Hello,

We make skimmers, valves and hose fittings for private pools, with our own tool room and assembly benches. Dealers want a suction-side pool cleaner to go with them: a head that roams the pool by itself, driven only by the filter pump. We plan for 20,000 a year.

The smallest pump it will meet is 0.37 kW. At the head that gives 70 litres a minute and up to 0.3 bar of suction. It must fit stock 38 mm pool hose, whose female cuff narrows from 38.0 mm at its mouth to 36.4 mm at 66 mm depth. Twelve sections, each adding 1 m, should reach 12 m from the skimmer.

It has to clean floors and walls of concrete, tile and vinyl, down to 3 m, at 2 m a minute or more. Leaves, sand and seeds up to 8 mm should go up the hose. It must not suck itself fast, stay in corners or behind ladders, or keep climbing out to draw air. Dropped in, it should settle the right way up. Pools differ, so the owner needs some way to trim its behaviour.

Please keep the head under 500 mm wide across its way of travel, so that it fits our storage bin, under 400 mm high without the hose, for shallow ends, and under 2 kg.

It lives in chlorinated water, sand and sun. Wearing parts should last a season of 180 days at six hours a day, and the owner must be able to change them without tools.

Regards,
Product manager, pool fittings

The designer's answer:

**What 70 litres a minute can do**

The pump offers 0.3 bar x 70 l/min, or 35 W, but no shaft. A turbine with geared wheels could use it. It would also need blades that let 8 mm seeds past, and gears and shaft seals that run in sand. A rigid flapper has fewer pieces, but its pivot sits in the debris. I choose a soft tube with a flat waist, which sucks itself shut and springs open. The waist is 34 x 13 mm, so the water passes it at 3.4 m/s (1.17 l/s over 347 mm²), and no pivot stands in the stream.

Each closure stops the water column and tugs the head. At 0.3 bar on the 38 mm tube the tug is about 35 N, and that is the main load case.

**Turning a tug into travel**

The tube leans 45 degrees, which splits 35 N into 25 N forward and 25 N upward. At 30 degrees from upright only 17 N would drive the head and 30 N would lift it. At 60 degrees the drive is better, but the tube's end, 432 mm along the axis, would reach 374 mm ahead of the foot's middle instead of 305. I expect about six beats a second and 8 mm a beat, or 2.9 m a minute. That needs a test.

**Gripping the floor without sticking to it**

A soft disc seals the head to floor and wall. It is 3 mm TPU, 443 mm across 36 fins that ride over edges, and it should spare vinyl.

If all the water came from under the disc, leaves over its holes could put the full 30 kPa beneath it. So about half enters through two 32 x 9 mm windows in the foot, above the disc. Thirty-five litres a minute through their 572 mm² takes about 1.2 kPa (1.0 m/s, flow coefficient 0.65). Over a mean radius of 120 mm that holds the disc down with about 55 N, against the 25 N of lift. The hold fades as the diaphragm shuts, though, just when the tug lifts. Grip isn't shown until both are measured through a beat.

The foot pad is also TPU. Its tread is 10 mm wide and can lose 3 mm. Seven slots, 12 mm high, let debris in. At 10 mm they would shrink to 7 mm as the tread wears, and stop the 8 mm seeds. The disc's 4 mm lip turns in a 5 mm groove, so sand washes through.

**Steering and righting**

A fixed float would always turn the head the same way up a wall. This one hangs on two arms that swing fore and aft, on a carrier that slides 44 degrees to each side round the body. It displaces about 150 cm³ and weighs 50 g with its arms, so it lifts about 1 N. At 185 mm from the tube's axis that gives up to 0.19 N m round it. Friction at the rails is highest when the arms lean, because the float then twists the carrier's 42 mm saddle. At 45 degrees the saddle's ends bear 2.5 N each (1 N x 106 / 42 mm), which drags with about 0.04 N m (0.2 x 5 N x 35 mm) against the 0.14 that the float then gives. With the arms right back it is about 0.05 against 0.06, so the float may stick there until a beat shakes it loose. If none does, the saddle must be longer.

A 210 g zinc weight sits low under the body, some 200 mm below the raised float, and the two right the head. Zinc keeps it small enough for a cover 74 mm long. The guideway snaps into any of three pairs of slots, 19 mm apart, which is the owner's trim. A sliding weight on the hose is the other.

Guideway, carrier and retainers are acetal, because they slide and snap. The arms are glass-filled polypropylene. Float shell and cap are polypropylene, welded watertight.

**Getting out of corners**

A fixed bumper would drag. A polypropylene hoop of 292 mm turns freely on a 52 mm journal. With 25 N against a wall, rim friction offers about 1.1 N m (0.3 x 25 N x 146 mm). The wall also pushes along the tube with 18 N, which tips the hub, so that its end faces bear 94 N in all (18 N x 146 / 28 mm). Faces and journal resist with about 0.6 N m (0.2 x (94 N x 28 mm + 18 N x 26 mm)), so the hoop should roll. Two tapering ribs stiffen each of its three spokes. I estimate that it bends up to 29 mm under that load, which needs a test.

**Letting the hose turn**

The outer tube's flange runs between two HDPE washers under a hand nut, with 0.4 mm of end play. The upper washer sees about 0.14 MPa (35 N on the 255 mm² that bear on the nut's lip). Drag is about 0.15 N m during a tug and almost nothing between tugs. The loaded washer is the swivel's only seal, and its small leak goes inward. The tube's serrated end fits the stock cuff with 0.6 mm of stretch.

There are no cables. The hose is bought, as are two EPDM O-rings: 54 x 2 seals the drive, and 45 x 2 keeps the nut from working loose.

**A drive the owner can pull out**

The silicone diaphragm buttons into an ABS inlet plate. At its other end a ring locks it to the inner tube. The unit sits in a polypropylene cartridge inside the body. Suction from the hose reaches the room round the diaphragm between the two tubes and through six vents, and reopens it.

For service, peel off the foot pad, pull the cartridge out by its ears, press in two latches and draw out the drive. The only thread in the product is the hand nut's.

**Making 20,000 a year**

That volume pays for moulds, so nearly every piece is injection moulded in a UV-stabilised grade. The body is ASA. It tapers from 66 to 58 mm, which lets its long core draw out through the foot. Slides form the grooves of the foot pad and the cartridge. The pad's soft lip and the nut's shallow thread strip off their moulds. The counterweight is die-cast and powder coated, and the hose weight's sleeve is sawn from stainless tube.

**Order of assembly**

1. Press the weight into its cover and clip the cover to the body.
2. Build the drive, latch it into the cartridge, and push that in through the foot.
3. Slide on hoop, O-ring, washer, outer tube and second washer, then screw down the nut.
4. Snap guideway, carrier, arms and retainers together, weld on the float, and snap the guideway to the body.
5. Stretch on the foot pad, then the disc.
6. Push on the hose with its weight.

**Check against the brief**

- Width under 500 mm: met, 443 mm over the fins.
- Height under 400 mm: met, about 358 mm at the tube's end.
- Mass under 2 kg: met by estimate, about 1.5 kg.
- Hose fit and 12 m reach: met. The tube's end follows the cuff's taper from 38.0 to 36.4 mm, and twelve stock sections reach 12 m (12 x 1 m).
- 8 mm seeds: met through the pad, new or worn. Its slots are 12 mm high, and 3 mm of wear leaves 9 mm (12 - 3). The disc's inner rim stands 12.5 mm above the floor and comes down to 9.5 mm, so it lets the seeds under too. Whether the disc's edge rides over seeds, and whether leaves pass the waist, is to be tested.
- 2 m a minute on a 0.37 kW pump: to be tested; 2.9 expected.
- Not sucking fast: to be tested, with leaves over the disc's holes. The windows then pass all 70 l/min at four times the pressure, which holds the disc with about 220 N. They must grow if the beats don't free it.
- Corners and ladders: to be tested. Straight into a wall the tube's end touches first, about 60 mm ahead of the hoop, so the head must tip or turn before the hoop takes over. Otherwise the tube must be shorter.
- Not climbing out, and settling upright: to be tested. The float has 124 degrees of fore-and-aft swing in the lowest slots. It has less when swung aside, because it lands on the disc sooner.
- Trim by the owner: met, with three guideway positions and the hose weight.
- Floors, walls and 3 m depth: to be tested; every float is leak tested.
- One season: to be tested. It means about 23 million beats of the diaphragm (6 x 3,600 x 6 x 180) and 188 km on the tread (2.9 m x 60 x 6 x 180).
- Service without tools: pad, disc, drive and nut come off by hand. The force that frees the diaphragm's ring isn't shown and must be measured.
- Chlorine, sand and sun: to be tested. The plastics are UV-stabilised and the zinc relies on its coat. Chlorine attacks acetal, so guideway, carrier and retainers need a soak test or another plastic.

design.py (build123d, millimetres) builds the pieces and their assembly, and ends with product, the parts list, where each made piece names the folder of its shop programs. Its other words: bodies: what moves as one, the first standing still; joins: how the copies of a body hold; joints: a tree, each at 0 in the pose drawn; holds_by: the pair that keeps a setting, or hand, or load; flexible: thin and springy; stops: copies that meet at the end of a range; order: each copy with the way it comes from, and how far; show: about six seconds of the product at work; comes_out: pulls right out; limbs: a latch, tab or flap that bends as part of its piece; yearly: how many are made in a year; spec: the ratings, loads, sizes and flows of such a product; lead: screwed in along its way; tools: tool points with their payload. Part 1 of 2:

FILE: design.py
"""Suction-side pool cleaner: a diaphragm drive in a leaning body, on a finned disc, with a two-axis float."""

import math

from build123d import *


# ---- Layout. The tube leans toward +y, the way of travel. Stations (_S) run along it from the middle of the foot.
LEAN, AXIS_Z = 45, 40
DISC_TURN, HOOP_TURN = -11, 44
FLOAT_SWING, ARM_LEAN = 8, 45
SWING_END = 44  # the carrier meets the guideway's ends
ARM_FORWARD, ARM_BACK = 45, -79.2  # the float meets the hoop; the disc
RUN = 0.3  # play a side in the bearings, which run in water and sand
DRAFT = 1
SHUT_OFF = 3.5  # the lean of edges along which the halves of a mould shut on each other
RIB_T = 1.4
BEAD = 0.45  # snap bead in polypropylene
MELT = 0.5  # stock on each face that is welded; it is drawn as moulded, before the hot plate melts it off

# ---- Finned disc
DISC_T, DISC_FLAT_R = 3, 144  # the web lies on the floor from this radius out
DISC_LIP_Z, DISC_LIP_T, DISC_LIP_R = 15, 4, 66  # thick inner rim
RAMP_R, RAMP_Z = 57, 12.5  # ramp ring underneath
FINS, FIN_T, FIN_NOSE = 36, 3.6, 3
FIN_ROOT_R, FIN_TIP_R, FIN_TOP = 160, 221, 32
TONGUE_R, TONGUE_W = 195, 7  # each fin stands on a tongue
NOTCH_R, NOTCH_ROUND = 164, 3
HOLE_GROUPS, HOLE_D, HOLE_FAN, HOLE_ROWS = 6, 5, 15, (99, 125, 150)
BIG_HOLE_D, BIG_HOLE_R = 7.5, 83

# ---- Foot pad. Half of the water sweeps the floor, through the disc's holes and the sole's slots; the other half comes through
# two windows above the disc, so that it can't suck itself fast. 70 litres a minute take 1.2 kPa, which holds it down with 55 N.
PAD_HALF, PAD_CORNER = 64, 26  # eight-sided rim
PAD_NOSE, PAD_NOSE_HALF = 68, 36
PAD_RIM_Z, PAD_TOP = 33.5, 42
PAD_WALL, PAD_LIP, PAD_ROUND = 2.5, 11, 2.5
NECK_D, NECK_BORE = 96, 91
LUG_W, LUG_T, LUG_Z = 18, 3, 24
SOLE_R, SOLE_H, SHOULDER_R = 56, 14.5, 55
TREAD_R, TREAD_W, TREAD_T = 54, 10, 5  # the flat that slides on the floor, thick enough to lose 3 mm
SLOTS, SLOT_PITCH, SLOT_W, SLOT_H, REAR_SLOT_W = 6, 45, 14, 12, 40  # slots for water and debris, still 9 high when the tread is worn
WINDOW_W, WINDOW_H, WINDOW_Z, POST_W = 32, 9, 23.5, 5  # under the body's front
REST_X, REST_W, REST_SQUEEZE = 33, 5, 0.5  # two soft rests press the cartridge on to its seat
GATE_Y, GATE_ROOM, GATE_ROOM_W = -12, 0.7, 10  # a pocket in the groove takes the vestige of the body's gate

# ---- Body
PLATE_Z, PLATE_T, FOOT_BLEND = 36, 3.5, 1.5
BODY_D, BODY_TOP_D, BODY_WALL = 66, 58, 2.8
CREASE_S, CREASE = 160, 0.3  # a fine step round the body, between its lower and upper part
SHOULDER_S, NUT_S, JOURNAL_D = 209, 221, 52  # the hoop turns between the two stations
GUIDE_S, SEAT_PITCH, SEAT_PAIRS, SEAT_DEPTH = 82, 19, 3, 1.4  # slots for the guideway
LAND_W = 18  # a land on each side makes the tapering body as wide at every slot
THREAD_D, THREAD_ROOT_D, THREAD_PITCH = 48, 45.6, 4
THREAD_L, THREAD_AT, THREAD_TURNS, THREAD_CREST = 21, 7, 3, 1.4
THREAD_GRIP = 0.6  # shallow, so that the nut strips off its core
LOCK_BORE, LOCK_AT = 45, 1.5  # an O-ring under the nut's mouth locks it against the beat and the swivel's drag
NOSE_D, NOSE_BORE, NOSE_S = 44, 38.6, 259.6  # the swivel's journal

# ---- Counterweight and its cover, under the body. The cover clips on and floods, so nothing there has to be tight or can rust.
POD_S, POD_Y = 90, 19
POD_HALF_L, POD_DEPTH, POD_W, POD_WALL, POD_ROUND = 38, 42, 46, 2, 9
WEIGHT_L, WEIGHT_Y, WEIGHT_INSET = 52, 32.5, 3.2  # 210 g, which weigh 1.8 N in water
WEIGHT_WALL, WEIGHT_SLOTS, WEIGHT_SLOT_W = 5, 4, 3.4
CRUSH = 0.04  # the cover's ribs bite so far into the bare casting, and 0.1 more into its coat
CRADLE_PITCH, CRADLE_T, CRADLE_DEPTH = 38, 2, 3  # two ribs of the body stand in grooves of the weight, and take the beat and knocks along the tube
CRADLE_PLAY, CRADLE_EDGE = 0.25, 0.4  # a side, of which the coat takes 0.1; the ribs' lead-in and the grooves' corners
CLIP_AT, CLIP_Y, CLIP_W, CLIP_T, CLIP_BARB = 29.3, 42, 10, 1.6, 0.9  # two hooks on the body
CLIP_NOSE = 3  # above the barb: it passes under the cover's dome as the hook bends
CLIP_ROOM = 0.2  # under each barb when the cover is seated, so that it always clicks in

# ---- Guideway, carrier and retainers
GUIDE_R, GUIDE_W, GUIDE_LEG = 31.7, 24, 7
RAIL_R, RAIL_T, RAIL_GAP, STOP_Z = 34.5, 2.4, 12.2, 5
TANG_T, TANG_TOP = 3.6, 2  # each tang catches near the body's widest line
PIN_D, PIN_H = 10, 35  # the pivot pin, and its distance from the tube's axis
COLLAR_D, COLLAR_T = 13, 5.5
SADDLE_HALF, SADDLE_MID, SADDLE_TOP_R = 21, 10, 40.4
GRIP, HOOK = 4, 1.3  # the carrier reaches so far over and under each rail
KNOB_D, KNOB_H, KNOB_FLUTES = 17, 4, 8
PIN_BORE, PIN_SLOT, STUB_SLIT, BARB, BARB_L = 5.6, 3.4, 1.6, 0.6, 3

# Cap and arms are butt welded on a hot plate, in a fixture that locates them, and every float is leak tested.
FLOAT_L, FLOAT_W, FLOAT_H, FLOAT_ROUND = 95 + 2 * MELT, 40, 50, 6
FLOAT_WALL, CAP_L = 1.8, 7
ARM_X, ARM_L = 36, 150  # from the middle; from the pin to the float's centre
ARM_T, ARM_W, EYE_D, EYE_T = 4.5, 15, 18, 6
FLARE_L, FLARE_W, FLARE_T, FLARE_DRAFT = 12, 18, 6, 12  # each arm flares into the float, and is welded to a land there

# ---- Deflector hoop and nut
HOOP_D, RIM_T, RIM_H, RIM_ROUND, HUB_D = 292, 8, 8, 2.3, 61
RIM_GROOVE_W, RIM_GROOVE_H = 2.2, 3.8  # the rim is cored out from the nut's side
SPOKES, SPOKE_W, SPOKE_T = 3, 16, 3.5
SPINE_T, SPINE_PITCH, SPINE_HUB_H, SPINE_RIM_H = 4, 11, 11.4, 4  # two tapering ribs along each spoke
SPOKE_HUB_BLEND, SPOKE_RIM_BLEND = 50, 16
NUT_D, NUT_TOP_D, NUT_L, NUT_SKIRT, NUT_LIP = 57, 49, 50, 25, 3.5
NUT_FLUTES, FLUTE_W = 18, 4.4
NUT_RIM_D, NUT_RIM_H = 60, 5  # the mouth widens to a thrust face for the hoop

# ---- Swivel
TUBE_D, TUBE_END_D, TUBE_END_S, TUBE_WALL = 38, 36.4, 432, 1.6
FLANGE_T, SPIGOT_L, WASHER_T = 3.5, 32, 2  # the flange runs between two washers, with 0.4 of end play, and seals on the one that is loaded
SERRATIONS, SERRATION_L = 4, 5

# ---- Drive. 70 litres a minute pass the diaphragm's waist at 3.4 m/s, which draws it shut. The hose's suction
# then reaches the room round it, between the two tubes and through the cartridge's vents, and opens it again.
# A worn diaphragm is changed without tools: peel off the foot pad, pull the cartridge out by its ears, press in the inlet plate's
# two latches, and draw out plate, diaphragm and inner tube together.
DIA_L, DIA_WALL, MOUTH_D = 152, 2, 31
WAIST_W, WAIST_H, WAIST_AT, FLEX_AT = 34, 13, 98, 20  # the walls flex from FLEX_AT to the waist
DIA_COLLAR_D, DIA_FLANGE_D, DIA_RIB_D, DIA_END_L = 36, 43, 39, 20
DIA_END_WALL = 4.5  # the wall thickens smoothly into the outlet's cuff
COLLAR_SQUEEZE = 0.3  # in the inlet plate's hole
DIA_SEAM_W, DIA_RIBS, DIA_RIB_PITCH = 44, 5, 5
CART_S, CART_L, CART_BORE, CART_WALL, CART_LEDGE = 28, 178, 54.4, 2, 1.3
LEG_L, LEG_W, EAR_R, EAR_T = 51, 21, 39.5, 2.5  # two legs reach down into the foot, each with an ear to pull on
KEY_W, KEY_H, KEY_S = 3, 1, 9  # a rib on each leg runs in a keyway of the body, up to this station
VENTS, VENT_D = 6, 5
ORING_BORE, ORING_CORD, ORING_AT = 54, 2, 56  # it clears the body's mouth, and the bore's taper squeezes it by a fifth
INLET_T, INLET_RIBS, INLET_RIB_H = 3, 8, 3
LATCH_L, LATCH_AT, LATCH_W, LATCH_T, LATCH_BITE = 21, 17, 11, 1.6, 0.8  # each clicks into a window in a leg, and opens with 4 N
LATCH_WINDOW = 11  # a fingertip presses through it
INNER_D, INNER_WALL, INNER_END_S = 28, 1.3, 405
INNER_BARB_D, INNER_STOP_D, INNER_STOP_T = 30, 31.4, 2
RING_W, RING_T, CUFF_SQUEEZE = 6, 2.6, 0.5  # the ring goes on last and locks the cuff behind the tube's barb; it bears about 5 MPa

# ---- Leader hose and its weight
CUFF_S, CUFF_L, CUFF_WALL, HOSE_WALL = 367, 69, 1.6, 1
CUFF_STRETCH = 0.6  # each serration stretches the tapered cuff so much across: it goes on with about 60 N
HOSE_D, CREST_R, ROOT_R = 43, 1.6, 0.9
HOSE_RINGS = 39  # a stock section of 1 m, which eleven more follow; drawn straight, and shortened between its cuffs
CASE_L, CASE_D, CASE_FLARE_D, CASE_LIP = 45, 51, 53.5, 3.2
CASE_STEP_AT, CASE_STEP = 34, 0.4
CASE_RING = 4  # the weight is clicked in behind this corrugation; a hand slides it on to the next
CASE_TEETH, TOOTH_W, TOOTH_T, TOOTH_BITE = 3, 7, 2.6, 0.5
SLEEVE_D, SLEEVE_WALL, SLEEVE_L = 47, 1.5, 37

# ---- Sizes that follow
TUBE = Location((0, 0, AXIS_Z), (LEAN - 90, 0, 0))
HUB_L = NUT_S - SHOULDER_S - 2 * RUN
PIN_HALF = ARM_X + EYE_T / 2 + RUN
PIN_SHOULDER = ARM_X - EYE_T / 2 - RUN
PIN_CATCH = PIN_SHOULDER - 1
TUBE_S = NOSE_S + WASHER_T
DIA_S = CART_S + 2
INLET_S = DIA_S + INLET_T
INNER_AT = DIA_L - DIA_END_L + 1.5
INNER_S = DIA_S + INNER_AT
HOSE_PITCH = 2 * (CREST_R + ROOT_R)
CASE_S = CUFF_S + CUFF_L + CASE_RING * HOSE_PITCH + CASE_LIP / 2 - CASE_L
RING_AT = DIA_L - RING_W / 2 - 4
BEAT = math.degrees(math.atan(WAIST_H / 2 / (WAIST_AT - FLEX_AT)))  # the diaphragm's walls meet
UP = (Align.CENTER, Align.CENTER, Align.MIN)


def slope(degrees):
    return math.tan(math.radians(degrees))


def body_r(s):
    """The body's outer radius at a station."""
    return (BODY_D + (BODY_TOP_D - BODY_D) * s / SHOULDER_S) / 2


def bore_r(s):
    return body_r(s) - BODY_WALL


def cuff_bore_r(z):
    """The bore's radius in a hose's female cuff, z in from its mouth."""
    return (TUBE_D + (TUBE_END_D - TUBE_D) * z / (CUFF_L - 3)) / 2


def outline(points, plane=Plane.XZ):
    """A sketch of one polygon; on XZ its points are (radius, height)."""
    with BuildSketch(plane) as sketch:
        with BuildLine():
            Polyline(*points, close=True)
        make_face()
    return sketch.sketch


def mirrored(half):
    """A symmetric outline from its right half."""
    return [*half, *[(-u, v) for u, v in reversed(half) if u]]


def wedge(plane, v0, half0, v1, half1, at=0.0):
    """A long drafted slab: on the plane it is 2 x half0 wide at height v0 and 2 x half1 at v1, centred on at."""
    with BuildPart(mode=Mode.PRIVATE) as slab:
        extrude(outline([(at + u, v) for u, v in mirrored([(half0, v0), (half1, v1)])], plane), 250, both=True)
    return slab.part


def foot_outline(z, inset, peak=0.0):
    """The foot's eight-sided outline, moved in by inset. peak points the two ends, for draft."""
    side, rear, front, cut = PAD_HALF - inset, inset - PAD_HALF, PAD_NOSE - inset, inset * slope(22.5)
    half = [(PAD_CORNER - cut, rear + peak), (side, cut - PAD_CORNER), (side, PAD_CORNER - cut), (PAD_NOSE_HALF - cut, front - peak)]
    return outline(mirrored([(0, rear), *half, (0, front)] if peak else half), Plane.XY.offset(z))


def make_disc():
    hole_r, lip_top = NECK_D / 2 + 0.5, DISC_LIP_Z + DISC_LIP_T
    web_z, level = DISC_LIP_Z + 0.4, [(1, 0), (1, 0)]
    with BuildPart() as fin:
        with BuildSketch(Plane.XZ) as blade:
            with BuildLine():
                Polyline((FIN_ROOT_R, DISC_T - 1), (FIN_ROOT_R, 1), (TONGUE_R - 1, 1), (FIN_TIP_R + 2, FIN_TOP - 3),
                         (FIN_TIP_R - 3, FIN_TOP + 1), close=True)
            make_face()
            fillet(blade.vertices().sort_by(Axis.X)[-2:], FIN_NOSE)
        extrude(amount=FIN_T, both=True)
        high = FIN_TOP + 2
        add(wedge(Plane.YZ, 0, FIN_T / 2, high, FIN_T / 2 - high * slope(DRAFT)), mode=Mode.INTERSECT)
    with BuildPart() as disc:
        with BuildSketch(Plane.XZ):
            with BuildLine():
                Polyline((DISC_LIP_R, web_z + DISC_T), (DISC_LIP_R - 2, lip_top), (hole_r + 0.5, lip_top), (hole_r, lip_top - 0.5),
                         (hole_r, DISC_LIP_Z), (RAMP_R, DISC_LIP_Z), (RAMP_R, RAMP_Z), (RAMP_R + 1, RAMP_Z), (DISC_LIP_R, web_z))
                Spline((DISC_LIP_R, web_z), (DISC_FLAT_R, 0), tangents=level)
                Polyline((DISC_FLAT_R, 0), (TONGUE_R - 1, 0), (TONGUE_R, 1), (TONGUE_R, DISC_T), (DISC_FLAT_R, DISC_T))
                Spline((DISC_LIP_R, web_z + DISC_T), (DISC_FLAT_R, DISC_T), tangents=level)
            make_face()
        revolve(axis=Axis.Z)
        # Notches between the tongues
        mouth = TONGUE_R * math.sin(math.pi / FINS) - TONGUE_W / 2
        flank = math.atan2(mouth - NOTCH_ROUND, TONGUE_R - NOTCH_R - NOTCH_ROUND)
        apex = NOTCH_R + NOTCH_ROUND - NOTCH_ROUND / math.sin(flank)
        with BuildSketch(mode=Mode.PRIVATE) as notch:
            wide = (TONGUE_R + 2 - apex) * math.tan(flank)
            Polygon((apex, 0), (TONGUE_R + 2, -wide), (TONGUE_R + 2, wide), align=None)
            fillet(notch.vertices().sort_by(Axis.X)[0], NOTCH_ROUND)
        with BuildSketch():
            with PolarLocations(0, FINS, 180 / FINS):
                add(notch.sketch)
            # Relief holes: a large one between each two groups of seven
            with PolarLocations(BIG_HOLE_R, HOLE_GROUPS):
                Circle(BIG_HOLE_D / 2)
            for radius, fan in zip(HOLE_ROWS, ((-1, 0, 1), (-1, 0, 1), (0,))):
                for k in fan:
                    with PolarLocations(radius, HOLE_GROUPS, 180 / HOLE_GROUPS + k * HOLE_FAN):
                        Circle(HOLE_D / 2)
        extrude(amount=lip_top, mode=Mode.SUBTRACT)
        with PolarLocations(0, FINS):
            add(fin.part)
    return disc.part


def pad_bore():
    """The foot pad's inlet as (radius, height): narrowest at the top of the slots."""
    mouth = TREAD_R - TREAD_W
    return [(mouth, 0), (mouth - 0.1, SLOT_H), (NECK_BORE / 2 - 0.3, SOLE_H + 3), (NECK_BORE / 2, PLATE_Z - 1)]


def pad_rest(side):
    """A rest inside the neck. Its top lies square to the tube, under one of the cartridge's ears."""
    ear = (TUBE * Pos(0, 0, CART_S - LEG_L + REST_SQUEEZE)).position
    rear, rise = ear.Y - REST_W + 1, slope(90 - LEAN)
    top = [(y, ear.Z + (ear.Y - y) * rise) for y in (rear + REST_W, rear + 1)]
    with BuildPart(mode=Mode.PRIVATE) as rest:
        extrude(outline([(rear - 0.3, SLOT_H), (rear + REST_W + 0.3, SLOT_H), *top, (rear, top[1][1])], Plane.YZ), NECK_D, dir=(side, 0, 0))
        Cylinder(NECK_BORE / 2 + 1, PLATE_Z, align=UP, mode=Mode.INTERSECT)
        add(wedge(Plane.XZ, 0, REST_X - PLATE_Z * slope(DRAFT), PLATE_Z, REST_X), mode=Mode.SUBTRACT)
    return rest.part


def make_foot_pad():
    neck, bore, shoulder_z = NECK_D / 2, NECK_BORE / 2, DISC_LIP_Z + DISC_LIP_T + 0.5
    with BuildPart() as pad:
        extrude(foot_outline(PAD_RIM_Z, 0), PAD_TOP - PAD_RIM_Z, dir=(0, 0, 1))
        fillet(pad.edges(), PAD_ROUND)
        # Neck, with the ramped tread, and the disc's groove between a flange and a shoulder
        revolve(outline([(0, 0), (TREAD_R, 0), (SOLE_R, TREAD_T - 2), (SOLE_R - 0.5, TREAD_T - 1), (neck + 2, TREAD_T), (neck + 1, TREAD_T + 1),
                         (neck + 1, SLOT_H + 0.1), (SOLE_R, RAMP_Z), (SOLE_R, SOLE_H - 0.4), (neck, SOLE_H), (neck, shoulder_z),
                         (SHOULDER_R, shoulder_z + 0.4), (SHOULDER_R, shoulder_z + 2), (neck, shoulder_z + 3.5),
                         (neck, PAD_RIM_Z - 0.7), (PAD_HALF - PAD_ROUND - 1, PAD_RIM_Z), (0, PAD_RIM_Z)]), Axis.Z)
        # Two pull tabs
        with Locations(*[(side * (PAD_HALF - 2), LUG_W / 2, LUG_Z) for side in (-1, 1)]):
            Box(LUG_T, LUG_W, PLATE_Z - LUG_Z, align=UP)
        # Two windows in the neck, and a post that stiffens it between them
        post = mirrored([(POST_W / 2 - 0.2, bore), (POST_W / 2 - 0.6, SHOULDER_R - 1)])
        extrude(outline(post, Plane.XY.offset(shoulder_z + 1)), PAD_RIM_Z - shoulder_z, dir=(0, 0, 1))
        with BuildSketch(Plane.XZ.offset(-bore / 2)):
            with Locations(*[(side * (POST_W + WINDOW_W) / 2, WINDOW_Z + WINDOW_H / 2) for side in (-1, 1)]):
                RectangleRounded(WINDOW_W, WINDOW_H, 1.5)
        extrude(amount=-bore, mode=Mode.SUBTRACT)
        # Inlet
        revolve(outline([(0, 0), *pad_bore(), (bore + 0.7, PLATE_Z), (0, PLATE_Z)]), Axis.Z, mode=Mode.SUBTRACT)
        # Groove for the body's base plate, under a lip
        extrude(foot_outline(PLATE_Z, PAD_WALL), PLATE_T, dir=(0, 0, 1), mode=Mode.SUBTRACT)
        extrude(foot_outline(PLATE_Z, PAD_LIP), PAD_TOP, dir=(0, 0, 1), mode=Mode.SUBTRACT)
        # Pocket for the vestige of the body's gate
        with Locations((PAD_HALF - PAD_WALL, GATE_Y, PLATE_Z)):
            Box(2 * GATE_ROOM, GATE_ROOM_W, PLATE_T, align=UP, mode=Mode.SUBTRACT)
        # Slots through the sole
        for angle, wide in [*[(90 + (k - (SLOTS - 1) / 2) * SLOT_PITCH, SLOT_W) for k in range(SLOTS)], (-90, REAR_SLOT_W)]:
            across = Plane.YZ.rotated((0, 0, angle))
            extrude(outline(mirrored([(wide / 2 + 1.5, 0), (wide / 2, SLOT_H)]), across), SOLE_R + 1, dir=across.z_dir, mode=Mode.SUBTRACT)
        add([pad_rest(side) for side in (-1, 1)])
    return pad.part


def body_bore():
    """The passage through the body, as (radius, station), from below the foot to the nose."""
    seat = CART_S + CART_L
    return [(bore_r(-50), -50), (bore_r(seat), seat), (JOURNAL_D / 2 - 2.6, seat), (JOURNAL_D / 2 - 3, NUT_S - 5), (THREAD_ROOT_D / 2 - 2.5, NUT_S),
            (NOSE_BORE / 2, TUBE_S - SPIGOT_L - 1), (NOSE_BORE / 2 + 0.3, NOSE_S - 0.3), (NOSE_BORE / 2 + 0.6, NOSE_S)]


def thread_ridge(crest, root, start):
    """The turns of a moulded right-hand thread with 30 degree flanks, from height start on the +y side."""
    half = THREAD_CREST / 2
    base = half + abs(crest - root) * slope(30)
    section = outline([(root, -base), (crest + 0.02, -half), (crest - 0.02, half), (root, base)])
    with BuildPart(mode=Mode.PRIVATE) as turn:
        sweep(section, Edge.make_helix(THREAD_PITCH, THREAD_PITCH, crest), is_frenet=True)
    return [Location((0, 0, start + k * THREAD_PITCH), (0, 0, 90)) * turn.part for k in range(THREAD_TURNS)]


def cradle_section(x, s):
    """A section of the counterweight's rib at station s: thickest and highest in the middle, for draft, with a chamfered top."""
    half, top = (RIB_T if x else CRADLE_T) / 2, WEIGHT_Y + CRADLE_DEPTH - (0.3 if x else 0)
    section = mirrored([(half, POD_Y), (half, top - CRADLE_EDGE), (half - CRADLE_EDGE, top)])
    return outline([(y, s + z) for z, y in section], Plane.YZ.offset(x))


def make_body():
    foot = TUBE.inverse()
    with BuildPart() as plate:
        extrude(foot_outline(PLATE_Z, PAD_WALL, 0.3), PLATE_T + 1, dir=(0, 0, 1))
        # Its top falls to both sides, for draft
        roof = mirrored([(PAD_HALF, PLATE_Z - 1), (PAD_HALF, PLATE_Z + PLATE_T - PAD_HALF * slope(0.6)), (0, PLATE_Z + PLATE_T)])
        extrude(outline(roof, Plane.XZ.offset(-100)), 200, dir=(0, -1, 0), mode=Mode.INTERSECT)
    with BuildPart() as body:
        revolve(outline([(0, -50), (body_r(-50), -50), (body_r(CREASE_S), CREASE_S), (body_r(CREASE_S) - CREASE, CREASE_S + CREASE),
                         (BODY_TOP_D / 2, SHOULDER_S), (JOURNAL_D / 2, SHOULDER_S), (JOURNAL_D / 2, NUT_S - 0.3),
                         (JOURNAL_D / 2 - 0.3, NUT_S), (THREAD_ROOT_D / 2, NUT_S), (THREAD_ROOT_D / 2, NUT_S + THREAD_L), (NOSE_D / 2, NOSE_S - 8),
                         (NOSE_D / 2, NOSE_S - 0.3), (NOSE_D / 2 - 0.3, NOSE_S), (0, NOSE_S)], Plane.YZ), Axis.Z)
        split(bisect_by=Plane(foot * Pos(0, 0, PLATE_Z + 1)), keep=Keep.TOP)
        add(foot * plate.part)
        fillet(body.edges().filter_by(GeomType.ELLIPSE), FOOT_BLEND)
        add(thread_ridge(THREAD_D / 2, THREAD_ROOT_D / 2 - 0.3, NUT_S + THREAD_AT))
        # Two ribs that back the counterweight and key it along the tube
        half = POD_W / 2 - POD_WALL - 1.2
        for s in (POD_S - CRADLE_PITCH / 2, POD_S + CRADLE_PITCH / 2):
            loft([cradle_section(-half, s), cradle_section(0, s), cradle_section(half, s)], ruled=True)
        # Two hooks for its cover, each with a 20 degree lead-in
        back, tip, catch = CLIP_AT - CLIP_T, CLIP_AT + CLIP_BARB, CLIP_Y + CLIP_ROOM
        for side in (-1, 1):
            root = body_r(POD_S + side * CLIP_AT)
            hook = [(root - 1, back - 0.8), (root + 1, back), (catch + CLIP_NOSE, back), (catch + CLIP_NOSE, tip - (CLIP_NOSE - 0.5) * slope(20)),
                    (catch + 0.5, tip), (catch, tip), (catch, CLIP_AT), (root + 1, CLIP_AT), (root - 1, CLIP_AT + 0.8)]
            extrude(outline([(y, POD_S + side * z) for y, z in hook], Plane.YZ), CLIP_W / 2, both=True, taper=0.6)
        # Lands round the upper slots
        with BuildSketch(Plane.XY.offset(GUIDE_S + SEAT_PITCH / 2)):
            Circle(body_r(GUIDE_S))
            Rectangle(BODY_D, LAND_W, mode=Mode.INTERSECT)
        extrude(amount=(SEAT_PAIRS - 1) * SEAT_PITCH)
        revolve(outline([(0, -50), *body_bore(), (0, NOSE_S)]), Axis.Z, mode=Mode.SUBTRACT)
        # Keyways, which widen toward the mouth
        start, end = CART_S - LEG_L, KEY_S + 2
        with BuildPart(mode=Mode.SUBTRACT):
            extrude(outline(mirrored([(bore_r(s) + KEY_H, s) for s in (start, end)])), KEY_W, both=True)
            add(wedge(Plane.YZ, start, KEY_W / 2 + 0.6, end, KEY_W / 2 + 0.1), mode=Mode.INTERSECT)
        # A chamfer round the slanting mouth leads the cartridge in
        for z, grow in ((PLATE_Z - 0.5, 1.6), (PLATE_Z + 2, -1.4)):
            with BuildSketch(Plane(foot * Pos(0, (z - AXIS_Z) / slope(LEAN) - 1, z))):
                Ellipse(bore_r(0) + grow, (bore_r(0) + grow) / math.sin(math.radians(LEAN)))
        loft(mode=Mode.SUBTRACT)
        # Three pairs of slots for the guideway's tangs
        for k in range(SEAT_PAIRS):
            with Locations(*[(side * (body_r(GUIDE_S) - SEAT_DEPTH + 2), (GUIDE_LEG - TANG_TOP) / 2, GUIDE_S + k * SEAT_PITCH) for side in (-1, 1)]):
                Box(4, GUIDE_LEG + TANG_TOP + 2 * RUN, TANG_T + 2 * RUN, mode=Mode.SUBTRACT)
    return body.part


def pod(inset):
    """The weight cover's dome, with z along the tube."""
    half = POD_W / 2 - inset
    with BuildPart() as dome:
        with BuildSketch(Plane.YZ):
            with Locations((POD_Y, 0)):
                Ellipse(POD_DEPTH - inset, POD_HALF_L - inset)
        extrude(amount=half + 1, both=True)
        add(wedge(Plane.XY, POD_Y, half, POD_Y + POD_DEPTH + 1, half - (POD_DEPTH + 1) * slope(DRAFT)), mode=Mode.INTERSECT)
        fillet([e for e in dome.edges() if e.geom_type != GeomType.LINE], POD_ROUND - inset)
    return dome.part


def pod_seat():
    """The part of the body that the cover's rim lies on."""
    return Cone(body_r(POD_S - 70), body_r(POD_S + 70), 140, rotation=(0, 0, -90), mode=Mode.PRIVATE)


def weight_blank(inset):
    """The counterweight's outside: the cover's dome moved in by inset, with a flat base and drafted ends."""
    top, half = POD_Y + POD_DEPTH, WEIGHT_L / 2 + WEIGHT_INSET - inset
    with BuildPart(mode=Mode.PRIVATE) as blank:
        add(pod(inset))
        add(wedge(Plane.ZY, WEIGHT_Y, half, top, half - (top - WEIGHT_Y) * slope(2)), mode=Mode.INTERSECT)
    return blank.part


def cradle_grooves():
    """Two grooves across the counterweight's base, in which the body's ribs stand."""
    half, floor = CRADLE_T / 2 + CRADLE_PLAY, WEIGHT_Y + CRADLE_DEPTH
    with BuildPart(mode=Mode.PRIVATE) as grooves:
        for side in (-1, 1):
            add(wedge(Plane.ZY, WEIGHT_Y, half + CRADLE_DEPTH * slope(SHUT_OFF), floor, half, side * CRADLE_PITCH / 2))
        fillet(grooves.edges().filter_by(Axis.X).group_by(Axis.Y)[-1], CRADLE_EDGE)
    return grooves.part


def make_counterweight():
    with BuildPart() as weight:
        add(weight_blank(WEIGHT_INSET))
        # Slots from the base keep its walls even
        deep = POD_DEPTH - WEIGHT_INSET - WEIGHT_WALL
        with BuildPart(mode=Mode.PRIVATE) as slot:
            with BuildSketch(Plane.YZ):
                with Locations((POD_Y, 0)):
                    Ellipse(deep, WEIGHT_L / 2 - 0.5)
            extrude(amount=WEIGHT_SLOT_W, both=True)
            add(wedge(Plane.XY, POD_Y, WEIGHT_SLOT_W / 2 + 0.8, POD_Y + deep + 1, WEIGHT_SLOT_W / 2 - 0.3), mode=Mode.INTERSECT)
            fillet([e for e in slot.edges() if e.geom_type != GeomType.LINE], 0.8)
        with GridLocations(WEIGHT_WALL + WEIGHT_SLOT_W, 0, WEIGHT_SLOTS, 1):
            add(slot.part, mode=Mode.SUBTRACT)
        # Grooves for the body's ribs
        add(cradle_grooves(), mode=Mode.SUBTRACT)
    return weight.part


def cover_window(side):
    """An opening in one end of the weight cover: a hook catches on its sill, and water runs in and out."""
    back, half, top = CLIP_AT - CLIP_T - 0.4, CLIP_W / 2 + 0.2, POD_Y + POD_DEPTH
    with BuildPart(mode=Mode.PRIVATE) as window:
        extrude(outline([(CLIP_Y, side * back), (top, side * (back - 1)), (top, side * POD_HALF_L), (CLIP_Y, side * POD_HALF_L)], Plane.YZ), CLIP_W, both=True)
        add(wedge(Plane.XY, CLIP_Y, half, top, half + 1), mode=Mode.INTERSECT)
    return window.part


def make_weight_cover():
    tip, root = WEIGHT_Y + 2, POD_Y + POD_DEPTH
    with BuildPart() as room:
        add(pod(POD_WALL))
        # Crush ribs grip the counterweight on all sides
        for plane, at in ((Plane.XY, POD_W / 4), (Plane.ZY, WEIGHT_L / 4)):
            for side in (-1, 1):
                add(wedge(plane, tip, RIB_T / 2 - 0.2, root, RIB_T / 2 + 0.05, side * at), mode=Mode.SUBTRACT)
        add(weight_blank(WEIGHT_INSET + CRUSH))
    with BuildPart() as cover:
        add(pod(0))
        add(room.part, mode=Mode.SUBTRACT)
        add(pod_seat(), mode=Mode.SUBTRACT)
        add([cover_window(side) for side in (-1, 1)], mode=Mode.SUBTRACT)
    return cover.part


def rail_slot():
    """The slot between the two rails; its ends are the carrier's stops."""
    high = RAIL_R + RAIL_T + 1
    return wedge(Plane.YZ, STOP_Z, RAIL_GAP / 2, high, RAIL_GAP / 2 + high * slope(0.5))


def tang_room():
    """The tapered room above each tang, which the mould fills from outside."""
    half, inner, outer = TANG_T / 2 + 1, body_r(GUIDE_S) - SEAT_DEPTH - 0.5, RAIL_R + 0.1
    grow = (RAIL_R - TANG_TOP) * slope(SHUT_OFF)
    with BuildPart(mode=Mode.PRIVATE) as room:
        add(wedge(Plane.YZ, TANG_TOP, half, RAIL_R, half + grow))
        add(wedge(Plane.XZ, TANG_TOP, outer, RAIL_R, outer + grow), mode=Mode.INTERSECT)
        add(wedge(Plane.XZ, TANG_TOP, inner, RAIL_R, inner - grow), mode=Mode.SUBTRACT)
    return room.part


def make_guideway():
    """Axes as the carrier's: x across, y along the tube, z out through the guideway's middle."""
    top, half = RAIL_R + RAIL_T, GUIDE_W / 2
    foot = half - RAIL_T
    channel = [(GUIDE_R, half), (top - 0.6, half - 0.4), (top, half - 1), (top, 1 - half), (top - 0.6, 0.4 - half), (GUIDE_R, -half),
               (GUIDE_R, -foot), (RAIL_R, 0.3 - foot), (RAIL_R, foot - 0.3), (GUIDE_R, foot)]
    with BuildPart() as guideway:
        revolve(outline(channel, Plane.XY), Axis((0, 0, 0), (0, -1, 0)), 180)
        for side in (-1, 1):
            root = outline([(side * r, y) for r, y in channel], Plane.XY)
            end = outline([(side * (r + 0.1), y * 1.01) for r, y in channel], Plane.XY.offset(-GUIDE_LEG))
            loft([root, end], ruled=True)
        add(rail_slot(), mode=Mode.SUBTRACT)
        # The wall is relieved above the tangs, and the legs' inner edges splay
        add(tang_room(), mode=Mode.SUBTRACT)
        add(wedge(Plane.XZ, -GUIDE_LEG, GUIDE_R + GUIDE_LEG * slope(SHUT_OFF), 0, GUIDE_R), mode=Mode.SUBTRACT)
        # Tangs, with a lead-in below
        tip, back = body_r(GUIDE_S) - SEAT_DEPTH + 0.1, RAIL_R + 1
        for side in (-1, 1):
            with BuildPart():
                tang = [(back, -GUIDE_LEG), (back, TANG_TOP), (tip, TANG_TOP), (tip + 0.2, 2 - GUIDE_LEG), (tip + 1.3, -GUIDE_LEG)]
                extrude(outline([(side * x, z) for x, z in tang]), TANG_T, both=True)
                add(wedge(Plane.YZ, -GUIDE_LEG, TANG_T / 2 - 0.1, TANG_TOP, TANG_T / 2), mode=Mode.INTERSECT)
    return guideway.part


def saddle_slab(half, lean):
    """A length of the carrier's saddle: 2 x half at the rails' undersides, with ends that lean outward as they rise."""
    level, top = math.sqrt(RAIL_R ** 2 - half ** 2), SADDLE_TOP_R + 1
    return wedge(Plane.XZ, 0, half - level * slope(lean), top, half + (top - level) * slope(lean))


def make_carrier():
    under, web, about = GUIDE_R + 0.4, RAIL_GAP / 2 - RUN, Axis((0, 0, 0), (0, -1, 0))
    over, hook_top = RAIL_R + RAIL_T + RUN, RAIL_R - 0.2
    reach = RAIL_GAP / 2 + 0.3 + HOOK
    middle = [(under, web - 0.3), (over, web), (over, web + GRIP), (SADDLE_TOP_R - 0.6, web + GRIP - 0.1), (SADDLE_TOP_R, web + GRIP - 0.7)]
    ends = [(under, web + 0.2), (hook_top - 0.5, reach), (hook_top, reach), (hook_top, web), (SADDLE_TOP_R, web - 0.3)]
    with BuildPart() as carrier:
        # Saddle: curved shoulders over the rails in the middle, projections under them at both ends
        for section, mode in ((middle, Mode.INTERSECT), (ends, Mode.SUBTRACT)):
            with BuildPart():
                revolve(outline([*section, *[(r, -y) for r, y in reversed(section)]], Plane.XY), about, 180)
                add(saddle_slab(SADDLE_MID, -SHUT_OFF), mode=mode)
        add(saddle_slab(SADDLE_HALF, SHUT_OFF), mode=Mode.INTERSECT)
        # Pivot pin, with a collar inside each arm
        pin, collar = PIN_D / 2, COLLAR_D / 2
        half = [(PIN_HALF, 0), (PIN_HALF, pin - 0.5), (PIN_HALF - 0.5, pin), (PIN_SHOULDER, pin), (PIN_SHOULDER, collar),
                (PIN_SHOULDER - COLLAR_T, collar), (PIN_SHOULDER - COLLAR_T - 1, pin)]
        level = Plane.XY.offset(PIN_H)
        revolve(outline(mirrored(half), level), Axis((0, 0, PIN_H), (1, 0, 0)))
        Cylinder(under, GUIDE_W, rotation=(90, 0, 0), mode=Mode.SUBTRACT)
        # Pockets from below; the outer ones make the step behind each bore's rib
        add(carrier_pockets(), mode=Mode.SUBTRACT)
        for side in (-1, 1):
            bore = [(PIN_CATCH - 1, 0), (PIN_CATCH - 1, PIN_BORE / 2), (PIN_HALF - 0.5, PIN_BORE / 2), (PIN_HALF, PIN_BORE / 2 + 0.5), (PIN_HALF, 0)]
            revolve(outline([(side * x, r) for x, r in bore], level), Axis((0, 0, PIN_H), (1, 0, 0)), mode=Mode.SUBTRACT)
    return carrier.part


def carrier_pockets():
    """Pockets under the pin: a wide one in the saddle, a narrow one where the pin stands free, and room for the barbs inside each collar."""
    wide, low, barbs = PIN_BORE / 2 + BARB + 0.1, PIN_H - 14, PIN_CATCH - BARB_L - 2 * RUN
    with BuildPart(mode=Mode.PRIVATE) as pockets:
        for r, x0, x1 in ((wide - 0.2, 2 - SADDLE_HALF, SADDLE_HALF - 2), (PIN_SLOT / 2, -barbs - 1, barbs + 1), (wide, barbs, PIN_CATCH), (wide, -PIN_CATCH, -barbs)):
            with BuildPart():
                with BuildSketch(Plane.YZ):
                    with BuildLine():
                        Polyline((r, PIN_H), (r + 0.3, low), (-r - 0.3, low), (-r, PIN_H))
                        ThreePointArc((-r, PIN_H), (0, PIN_H + r), (r, PIN_H))
                    make_face()
                extrude(amount=PIN_HALF, both=True)
                add(wedge(Plane.XZ, low, (x1 - x0) / 2 + 0.15, PIN_H + r + 1, (x1 - x0) / 2 - 0.05, (x0 + x1) / 2), mode=Mode.INTERSECT)
    return pockets.part


def make_retainer():
    """The head's face on z = 0, the stub toward -z."""
    stub, neck = PIN_BORE / 2 - 0.1, PIN_HALF - PIN_CATCH + RUN
    with BuildPart() as retainer:
        revolve(outline([(0, KNOB_H - 1.5), (stub, KNOB_H - 1.5), (stub + 1.5, KNOB_H), (KNOB_D / 2 - 1, KNOB_H), (KNOB_D / 2 - 0.1, KNOB_H - 1),
                         (KNOB_D / 2, 0), (stub, 0), (stub, -neck), (0, -neck)]), Axis.Z)
        # Each barb is the stub's own round, set off sideways, so that the closed legs pass the bore
        with BuildPart(mode=Mode.PRIVATE) as barb:
            revolve(outline([(0, -neck), (stub, -neck), (stub, -neck - 0.6), (stub - BARB - 0.6, -neck - BARB_L), (0, -neck - BARB_L)]), Axis.Z)
        with Locations(*[(side * (BARB + 0.1), 0, 0) for side in (-1, 1)]):
            add(barb.part)
        with PolarLocations(KNOB_D / 2 + 0.8, KNOB_FLUTES, 180 / KNOB_FLUTES):
            Cone(1.7, 1.8, KNOB_H, align=UP, mode=Mode.SUBTRACT)
        # The slit makes two spring legs
        with Locations((0, 0, -1)):
            Box(STUB_SLIT, KNOB_D, neck + BARB_L, align=(Align.CENTER, Align.CENTER, Align.MAX), mode=Mode.SUBTRACT)
    return retainer.part


def arm_section(plane, flare):
    """The arm's section on a plane: flare is 0 along its shank and 1 at the weld."""
    with BuildSketch(plane) as section:
        RectangleRounded(ARM_W + (FLARE_W - ARM_W) * flare, ARM_T + (FLARE_T - ARM_T) * flare, 1.2)
    return section.sketch


def make_float_arm():
    """The eye about z, the arm along +y."""
    bore, end = PIN_D / 2 + RUN, ARM_L - FLOAT_H / 2 - 2 * MELT
    with BuildPart() as arm:
        extrude(arm_section(Plane.XZ.offset(-bore - 1), 0), end - FLARE_L - bore - 1, dir=(0, 1, 0))
        loft([arm_section(Plane.XZ.offset(FLARE_L * (1 - part) - end), part ** 2) for part in (0, 0.5, 1)])
        half = [(bore + 0.5, EYE_T / 2), (EYE_D / 2 - 0.6, EYE_T / 2), (EYE_D / 2, EYE_T / 2 - 0.6)]
        revolve(outline([(bore, EYE_T / 2 - 0.5), *half, *[(r, -z) for r, z in reversed(half)], (bore, 0.5 - EYE_T / 2)]), Axis.Z)
    return arm.part


def float_section(x, inset=0.0):
    with BuildSketch(Plane.YZ.offset(x)) as section:
        Ellipse(FLOAT_W / 2 - inset, FLOAT_H / 2 - inset)
    return section.sketch


def float_room(x0, x1):
    """The hollow of a float piece, from its open end at x0 to its floor at x1."""
    with BuildPart() as room:
        loft([float_section(x0, FLOAT_WALL), float_section(x1, FLOAT_WALL + abs(x1 - x0) * slope(0.55))])
        fillet(room.faces().sort_by(Axis.X)[0 if x1 < x0 else -1].edges(), FLOAT_ROUND - 2)
    return room.part


def make_float_shell():
    seam = FLOAT_L / 2 - CAP_L
    with BuildPart() as shell:
        extrude(float_section(-FLOAT_L / 2), FLOAT_L - CAP_L)
        fillet(shell.faces().sort_by(Axis.X)[0].edges(), FLOAT_ROUND)
        # A flat land for each arm
        for side in (-1, 1):
            land = Plane(origin=(side * ARM_X, 0, -FLOAT_H / 2 - 2 * MELT), x_dir=(0, 1, 0), z_dir=(0, 0, 1))
            extrude(arm_section(land, 1), FLARE_L / 2, taper=-FLARE_DRAFT)
        add(float_room(seam, 2 - FLOAT_L / 2), mode=Mode.SUBTRACT)
    return shell.part


def make_float_cap():
    seam = FLOAT_L / 2 - CAP_L
    with BuildPart() as cap:
        extrude(float_section(seam), CAP_L)
        fillet(cap.faces().sort_by(Axis.X)[-1].edges(), FLOAT_ROUND)
        loft([float_section(seam, FLOAT_WALL), float_section(FLOAT_L / 2 - 3.5, FLOAT_WALL + 0.5), float_section(FLOAT_L / 2 - 2.2, FLOAT_WALL + 2)],
             ruled=True, mode=Mode.SUBTRACT)
    return cap.part


def make_hoop():
    rim, bore = (HOOP_D - RIM_T) / 2, JOURNAL_D / 2 + RUN
    with BuildPart() as hoop:
        with BuildSketch() as web:
            Circle(rim)
            Circle(rim - RIM_T / 2 - 1, mode=Mode.SUBTRACT)
            Circle(HUB_D / 2 + 2)
            with PolarLocations((rim + HUB_D / 2) / 2 - 1, SPOKES):
                Rectangle(rim - HUB_D / 2, SPOKE_W)
            # The spokes flare into hub and rim
            fillet([v for v in web.vertices() if Vector(v).length < HUB_D and abs(v.Y) > 1], SPOKE_HUB_BLEND)
            fillet([v for v in web.vertices() if Vector(v).length > rim / 2 and abs(v.Y) > 1], SPOKE_RIM_BLEND)
            Circle(HUB_D / 2 - 1, mode=Mode.SUBTRACT)
        extrude(amount=SPOKE_T / 2, both=True)
        with BuildPart(mode=Mode.PRIVATE) as spine:
            for radius, high in ((HUB_D / 2 - 3, SPINE_HUB_H), (rim, SPINE_RIM_H)):
                with BuildSketch(Plane.YZ.offset(radius)):
                    Polygon(*mirrored([(SPINE_T / 2 - 0.3, -high / 2), (SPINE_T / 2, 0), (SPINE_T / 2 - 0.3, high / 2)]), align=None)
            loft(ruled=True)
        with PolarLocations(0, SPOKES):
            with GridLocations(0, SPINE_PITCH, 1, 2):
                add(spine.part)
        # Rim, drafted from its middle, and its groove
        face, floor = RIM_T / 2 - RIM_H / 2 * slope(DRAFT), RIM_H / 2 - RIM_GROOVE_H
        with BuildSketch(Plane.XZ) as section:
            Polygon(*[(rim + r, z) for r, z in mirrored([(face, -RIM_H / 2), (RIM_T / 2, 0), (face, RIM_H / 2)])], align=None)
            fillet([v for v in section.vertices() if abs(v.Y) > 1], RIM_ROUND)
        revolve(axis=Axis.Z)
        groove = mirrored([(RIM_GROOVE_W / 2 - RIM_GROOVE_H * slope(DRAFT), floor), (RIM_GROOVE_W / 2, RIM_H / 2)])
        revolve(outline([(rim + r, z) for r, z in groove]), Axis.Z, mode=Mode.SUBTRACT)
        half = [(bore + 0.1, HUB_L / 2 - 0.3), (bore + 0.4, HUB_L / 2), (HUB_D / 2 - 0.6, HUB_L / 2), (HUB_D / 2 - 0.2, HUB_L / 2 - 0.4)]
        revolve(outline([(bore, 0), *half, (HUB_D / 2, 0), *[(r, -z) for r, z in reversed(half)]]), Axis.Z)
    return hoop.part


def nut_bore():
    """The nut's inside as (radius, height): thread, room for the swivel's flange, and the lip that retains it."""
    lip, room = NUT_L - NUT_LIP, NOSE_D / 2 + 0.5
    return [(THREAD_D / 2 + 0.8, 0), (THREAD_D / 2 + 0.45, 0.8), (THREAD_D / 2 + 0.05, THREAD_L), (THREAD_D / 2 - 0.2, NOSE_S - NUT_S - 5),
            (room + 0.1, TUBE_S - NUT_S), (room, lip), (TUBE_D / 2 + RUN + 0.5, lip), (TUBE_D / 2 + RUN, lip + 0.5), (TUBE_D / 2 + RUN, NUT_L)]


def make_nut():
    with BuildPart() as nut:
        with BuildSketch(Plane.XZ) as section:
            with BuildLine():
                skirt = (NUT_D / 2 - NUT_SKIRT * slope(0.6), NUT_SKIRT)
                Polyline(skirt, (NUT_D / 2, NUT_RIM_H), (NUT_RIM_D / 2 - 0.05, 1.5), (NUT_RIM_D / 2, 0), *nut_bore(), (NUT_TOP_D / 2, NUT_L))
                TangentArc(skirt, (NUT_TOP_D / 2, NUT_L), tangent=(-slope(3), 1))
            make_face()
            fillet(section.vertices().group_by(Axis.Y)[-1].sort_by(Axis.X)[-1], 2)
        revolve(axis=Axis.Z)
        # Its thread is drawn up tight under the body's
        tight = THREAD_CREST + THREAD_GRIP * slope(30) + 0.03
        add(thread_ridge(THREAD_D / 2 - THREAD_GRIP, THREAD_D / 2 + 0.6, THREAD_AT - tight))
        # Flutes for the fingers
        lean = math.degrees(math.atan2((NUT_D - NUT_TOP_D) / 2 - 0.6, NUT_L - NUT_SKIRT))
        floor = Plane(origin=(NUT_D / 2 - 1.1, 0, NUT_SKIRT), x_dir=Vector(0, 0, 1).rotate(Axis.Y, -lean), z_dir=Vector(1, 0, 0).rotate(Axis.Y, -lean))
        with BuildPart(mode=Mode.PRIVATE) as flute:
            with BuildSketch(floor) as slot:
                Polygon((0, -FLUTE_W / 2 + 0.3), (NUT_L, -FLUTE_W / 2), (NUT_L, FLUTE_W / 2), (0, FLUTE_W / 2 - 0.3), align=None)
                fillet(slot.vertices().group_by(Axis.X)[0], FLUTE_W / 2 - 0.6)
            extrude(amount=4, taper=-15)
        with PolarLocations(0, NUT_FLUTES):
            add(flute.part, mode=Mode.SUBTRACT)
    return nut.part


def make_thrust_washer():
    inner, outer = TUBE_D / 2 + RUN, NOSE_D / 2
    with BuildPart() as washer:
        with BuildSketch(Plane.XZ) as section:
            with Locations(((inner + outer) / 2, WASHER_T / 2)):
                Rectangle(outer - inner, WASHER_T)
            chamfer(section.vertices(), 0.25)
        revolve(axis=Axis.Z)
    return washer.part


def tube_bore():
    """The outer tube's bore as (radius, height above the flange's face): narrowest near the inner tube's end, where two cores meet."""
    waist, end, wide = INNER_END_S - TUBE_S - 35, TUBE_END_S - TUBE_S, TUBE_D / 2 - TUBE_WALL
    narrow = wide - (waist + SPIGOT_L) * slope(0.52)
    return [(wide + 0.4, -SPIGOT_L), (wide, 0.5 - SPIGOT_L), (narrow, waist), (narrow + (end - waist) * slope(0.52), end)]


def male_cuff(start):
    """The serrated end that mates with the female cuff of a 38 mm (1 1/2 inch) pool hose, as (radius, height) from start."""
    tip, length = TUBE_END_D / 2, TUBE_END_S - CUFF_S
    first = length - 3 - SERRATIONS * SERRATION_L
    points = [(TUBE_D / 2, 0), (cuff_bore_r(first - 2), first - 2)]
    for z in (first + k * SERRATION_L for k in range(SERRATIONS)):
        crest = cuff_bore_r(z + 1) + CUFF_STRETCH / 2
        points += [(tip, z), (crest, z + 0.3), (crest, z + 1.5)]
    return [(r, start + z) for r, z in (*points, (tip, length - 3), (tip - 0.4, length))]


def make_outer_tube():
    r, flange = TUBE_D / 2, NOSE_D / 2
    narrow, waist = tube_bore()[2]
    with BuildPart() as steady:
        extrude(outline([(narrow + 0.8, waist), (INNER_D / 2 + 0.4, waist), (INNER_D / 2 + 0.55, waist - 12), (narrow + 0.8, waist - 30)]), RIB_T / 2, both=True)
    with BuildPart() as tube:
        revolve(outline([(r - 0.4, -SPIGOT_L), (r, 0.5 - SPIGOT_L), (r, 0), (flange, 0), (flange, FLANGE_T), (r, FLANGE_T),
                         *male_cuff(CUFF_S - TUBE_S), *reversed(tube_bore())]), Axis.Z)
        fillet(tube.edges().filter_by(GeomType.CIRCLE).filter_by_position(Axis.Z, 0, FLANGE_T).sort_by(SortBy.RADIUS)[:2], 0.5)
        # Three ribs steady the inner tube
        with PolarLocations(0, 3):
            add(steady.part)
    return tube.part


def cartridge_bore():
    """The cartridge's inside as (radius, height), from the ends of its legs: the inlet plate seats on a ledge."""
    mouth, roof, top = CART_BORE / 2, CART_L - CART_WALL, bore_r(CART_S + CART_L) - 0.2 - CART_WALL
    ledge = INLET_S + INLET_T - CART_S
    return [(bore_r(CART_S - LEG_L) - 0.2 - CART_WALL, -LEG_L), (mouth + 0.4, 0), (mouth + 0.1, 0.6), (mouth, ledge), (mouth - CART_LEDGE, ledge),
            (top, roof - 1), (top - 1, roof)]


def make_cartridge():
    out = lambda z: (bore_r(CART_S + z) - 0.2, z)
    groove, wide = ORING_BORE / 2, ORING_CORD * 1.4
    with BuildPart() as cartridge:
        revolve(outline([(EAR_R, -LEG_L), (EAR_R, EAR_T - LEG_L - 0.3), (out(-LEG_L)[0] + 1, EAR_T - LEG_L), out(EAR_T - LEG_L + 1),
                         out(ORING_AT - wide / 2), (groove, ORING_AT - wide / 2), (groove, ORING_AT + wide / 2),
                         out(ORING_AT + wide / 2), out(CART_L - 0.4), (out(CART_L)[0] - 0.3, CART_L), (INNER_D / 2 + RUN, CART_L),
                         (INNER_D / 2 + RUN, CART_L - CART_WALL + 0.4), (INNER_D / 2 + RUN + 0.4, CART_L - CART_WALL), *reversed(cartridge_bore())]), Axis.Z)
        # Below the mouth only the two legs are left, each with its key
        for side in (-1, 1):
            with BuildSketch(Plane.XY.offset(-LEG_L)):
                Polygon(*[(side * x, side * y) for x, y in mirrored([(0, LEG_W / 2 + 1), (EAR_R, LEG_W / 2), (EAR_R, EAR_R)])], align=None)
            extrude(amount=LEG_L, mode=Mode.SUBTRACT)
        with BuildPart(mode=Mode.PRIVATE) as key:
            (r0, z0), (r1, z1) = out(1 - LEG_L), out(KEY_S - CART_S)
            extrude(outline([(r0 - 1, z0), (r0 + KEY_H, z0), (r1 + KEY_H, z1 - 2), (r1 - 1, z1 + 2)]), KEY_W / 2, both=True)
        with PolarLocations(0, 2):
            add(key.part)
        # A window in each leg, for the inlet plate's latch
        with Locations((0, 0, INLET_S - CART_S - LATCH_AT - 0.2)):
            Box(2 * EAR_R, LATCH_WINDOW, LATCH_WINDOW, align=UP, mode=Mode.SUBTRACT)
        # Vents: the hose's suction reaches the room round the diaphragm
        with Locations((0, 0, CART_L - CART_WALL)):
            with PolarLocations(INNER_D / 2 + 2 + VENT_D / 2, VENTS):
                Cylinder(VENT_D / 2, CART_WALL, align=UP, mode=Mode.SUBTRACT)
    return cartridge.part

def make_o_ring(bore):
    with BuildPart() as ring:
        Torus((bore + ORING_CORD) / 2, ORING_CORD / 2)
    return ring.part


def latch_slab():
    """The width of the inlet plate's two latches, which narrow toward their tips."""
    return wedge(Plane.YZ, -LATCH_L, LATCH_W / 2 - (LATCH_L + 1) * slope(SHUT_OFF), 1, LATCH_W / 2)


def make_inlet_plate():
    """Flat face up on z = INLET_T, ribs and latches down."""
    hole, rim = DIA_COLLAR_D / 2 - COLLAR_SQUEEZE, CART_BORE / 2 - 0.2
    tip = bore_r(INLET_S - LATCH_AT) - 0.2 - CART_WALL + LATCH_BITE
    with BuildPart() as plate:
        revolve(outline([(rim, 0), (rim + 0.15, 4.5 - LATCH_AT), (tip, 0.8 - LATCH_AT), (tip, -LATCH_AT), (rim + 0.1, -LATCH_AT), (rim, -LATCH_L),
                         (rim - LATCH_T + 0.3, -LATCH_L), (rim - LATCH_T, 0)]), Axis.Z)
        add(latch_slab(), mode=Mode.INTERSECT)
        revolve(outline([(hole, 0), (rim, 0), (rim - 0.05, INLET_T - 0.3), (rim - 0.3, INLET_T), (hole + 0.4, INLET_T), (hole, INLET_T - 0.4)]), Axis.Z)
        inner, outer = DIA_FLANGE_D / 2 + 0.5, rim - 1
        with PolarLocations((inner + outer) / 2, INLET_RIBS, 180 / INLET_RIBS):
            Box(outer - inner, RIB_T, INLET_RIB_H, align=(Align.CENTER, Align.CENTER, Align.MAX))
    return plate.part


def diaphragm_rows():
    """The diaphragm between its two round ends, as (height, the bore's width, the bore's thickness, wall)."""
    end = DIA_L - DIA_END_L
    bore = INNER_D - 2 * INNER_WALL
    return [(12, MOUTH_D, MOUTH_D, DIA_WALL), (35, MOUTH_D + 1, MOUTH_D - 4, DIA_WALL), (65, WAIST_W - 0.5, WAIST_H + 5, DIA_WALL),
            (WAIST_AT, WAIST_W, WAIST_H, DIA_WALL), (end - 14, WAIST_W - 3, WAIST_H + 5, DIA_WALL + 0.8), (end, bore, bore, DIA_END_WALL)]


def diaphragm_skin(part):
    """The bore (0), the outside (1), or a surface between them."""
    with BuildPart() as skin:
        for z, wide, thick, wall in diaphragm_rows():
            with BuildSketch(Plane.XY.offset(z)):
                Ellipse(wide / 2 + part * wall, thick / 2 + part * wall)
        loft()
    return skin.part


def inner_barb():
    """The barb at the inner tube's end, as (radius, height) from its nose to its back."""
    return [(INNER_D / 2 - 0.5, 0), (INNER_D / 2, 0.6), (INNER_BARB_D / 2, 5), (INNER_BARB_D / 2, 6.5), (INNER_D / 2, 7.2)]


def make_diaphragm():
    collar, flange, end, cuff = DIA_COLLAR_D / 2, DIA_FLANGE_D / 2, DIA_L - DIA_END_L, INNER_D / 2 + DIA_WALL
    start, bore = diaphragm_rows()[0][0], INNER_D / 2 - INNER_WALL
    root = bore + DIA_END_WALL
    with BuildPart() as diaphragm:
        add(diaphragm_skin(1))
        # Inlet: a groove for the inlet plate between a flange and two ribs
        revolve(outline([(0, 0), (flange - 0.5, 0), (flange, 0.5), (flange, INLET_T), (collar, INLET_T), (collar, 2 * INLET_T),
                         (DIA_RIB_D / 2, 2 * INLET_T), (DIA_RIB_D / 2, 7), (collar, 8.5), (collar + 0.6, 9.5), (collar + 0.6, 10.5), (collar, start), (0, start)]), Axis.Z)
        # Outlet: a cuff for the inner tube, with a ramp over which the retaining ring slides into its groove
        low, high = RING_AT - RING_W / 2, RING_AT + RING_W / 2
        revolve(outline([(0, end), (root + 0.2, end), (root + 0.6, end + 4), (root + 0.6, low - 0.6), (root, low), (cuff, low), (cuff, high),
                         (cuff + 0.7, high), (cuff + 0.7, high + 1), (cuff - 0.3, DIA_L), (0, DIA_L)]), Axis.Z)
        # Side seams, about which the walls fold
        seam = mirrored([(MOUTH_D / 2 + 1, 30), (DIA_SEAM_W / 2, 50), (DIA_SEAM_W / 2, end - 18), (root - 0.3, end + 1)])
        extrude(outline(seam), DIA_WALL * 0.6, both=True)
        # Comb of ribs on each face, which keeps the outlet from being sucked into the tube
        for k in range(DIA_RIBS):
            x = (k - (DIA_RIBS - 1) / 2) * DIA_RIB_PITCH
            tall = math.sqrt(cuff ** 2 - x ** 2)
            comb = mirrored([(1, WAIST_AT), (tall, WAIST_AT + 12), (tall, end + 1)])
            extrude(outline(comb, Plane.YZ.offset(x)), DIA_WALL / 2, both=True)
        add(diaphragm_skin(0), mode=Mode.SUBTRACT)
        revolve(outline([(0, 0), (MOUTH_D / 2 + 1.5, 0), (MOUTH_D / 2, 2.5), (MOUTH_D / 2, start), (0, start)]), Axis.Z, mode=Mode.SUBTRACT)
        # The cuff's bore runs out of the passage in a cone, and follows the tube's barb
        seat = [(r - CUFF_SQUEEZE, INNER_AT + z) for r, z in inner_barb()[1:]]
        revolve(outline([(0, end), (bore + 0.1, end), *seat, (seat[-1][0], DIA_L - 1), (INNER_D / 2 + 0.4, DIA_L), (0, DIA_L)]), Axis.Z, mode=Mode.SUBTRACT)
    return diaphragm.part


def make_retaining_ring():
    inner = INNER_D / 2 + DIA_WALL
    with BuildPart() as ring:
        revolve(outline([(inner, 0), (inner + 0.1, RING_W / 2 - 0.5), (inner + 0.6, RING_W / 2), (inner + RING_T - 0.1, RING_W / 2), (inner + RING_T, 0),
                         (inner + RING_T - 0.1, -RING_W / 2), (inner + 0.6, -RING_W / 2), (inner + 0.1, 0.5 - RING_W / 2)]), Axis.Z)
    return ring.part


def inner_bore():
    """The inner tube's bore as (radius, height): narrowest in the middle, where two cores meet."""
    wide, length = INNER_D / 2 - INNER_WALL, INNER_END_S - INNER_S
    return [(wide, 0), (wide - length / 2 * slope(0.52), length / 2), (wide, length)]


def make_inner_tube():
    r, stop, length = INNER_D / 2, INNER_STOP_D / 2, INNER_END_S - INNER_S
    # One collar sets its depth in the cuff; the other meets the cartridge's roof before the diaphragm is overstretched
    collars = []
    for z in (DIA_L - INNER_AT, CART_S + CART_L - CART_WALL - INNER_S - 2 * INNER_STOP_T):
        collars += [(r, z), (stop, z), (stop, z + INNER_STOP_T - 0.3), (stop - 0.3, z + INNER_STOP_T), (r, z + INNER_STOP_T)]
    with BuildPart() as tube:
        revolve(outline([*inner_barb(), *collars, (r, length - 1.5), (r - 0.5, length), *reversed(inner_bore())]), Axis.Z)
    return tube.part


def make_leader_hose():
    """From the female cuff's mouth to the male cuff's tip."""
    mid, last = HOSE_D / 2 - CREST_R, CUFF_L + HOSE_RINGS * HOSE_PITCH
    neck, tail = mid - ROOT_R, male_cuff(last)
    with BuildPart() as hose:
        with BuildSketch(Plane.XZ):
            with BuildLine():
                Polyline((neck, CUFF_L), (cuff_bore_r(CUFF_L - 3) + CUFF_WALL, CUFF_L - 3), (cuff_bore_r(0) + CUFF_WALL, 0), (cuff_bore_r(0) + 0.5, 0),
                         (cuff_bore_r(1), 1), (cuff_bore_r(CUFF_L - 3), CUFF_L - 3), (neck - HOSE_WALL, CUFF_L))
                for inset in (0, HOSE_WALL):
                    for z in (CUFF_L + k * HOSE_PITCH for k in range(HOSE_RINGS)):
                        CenterArc((mid, z), ROOT_R + inset, 180, -90)
                        CenterArc((mid, z + HOSE_PITCH / 2), CREST_R - inset, -90, 180)
                        CenterArc((mid, z + HOSE_PITCH), ROOT_R + inset, -90, -90)
                Polyline((neck, last), *tail[1:], (TUBE_END_D / 2 - CUFF_WALL, tail[-1][1]), (neck - CUFF_WALL, last + 3), (neck - HOSE_WALL, last))
            make_face()
        revolve(axis=Axis.Z)
    return hose.part


def case_bore():
    """The hose weight's inside as (radius, height): the sleeve lies between a bead and a lip."""
    sleeve, roof, lip = SLEEVE_D / 2 + 0.05, CASE_L - CASE_LIP, HOSE_D / 2 + 0.4
    return [(sleeve + 0.8, 0), (sleeve - BEAD, roof - SLEEVE_L - 0.6), (sleeve + 0.35, roof - SLEEVE_L + 0.4), (sleeve, roof),
            (lip + 0.4, roof), (lip, roof + 0.4), (lip, CASE_L - 0.4), (lip + 0.4, CASE_L)]
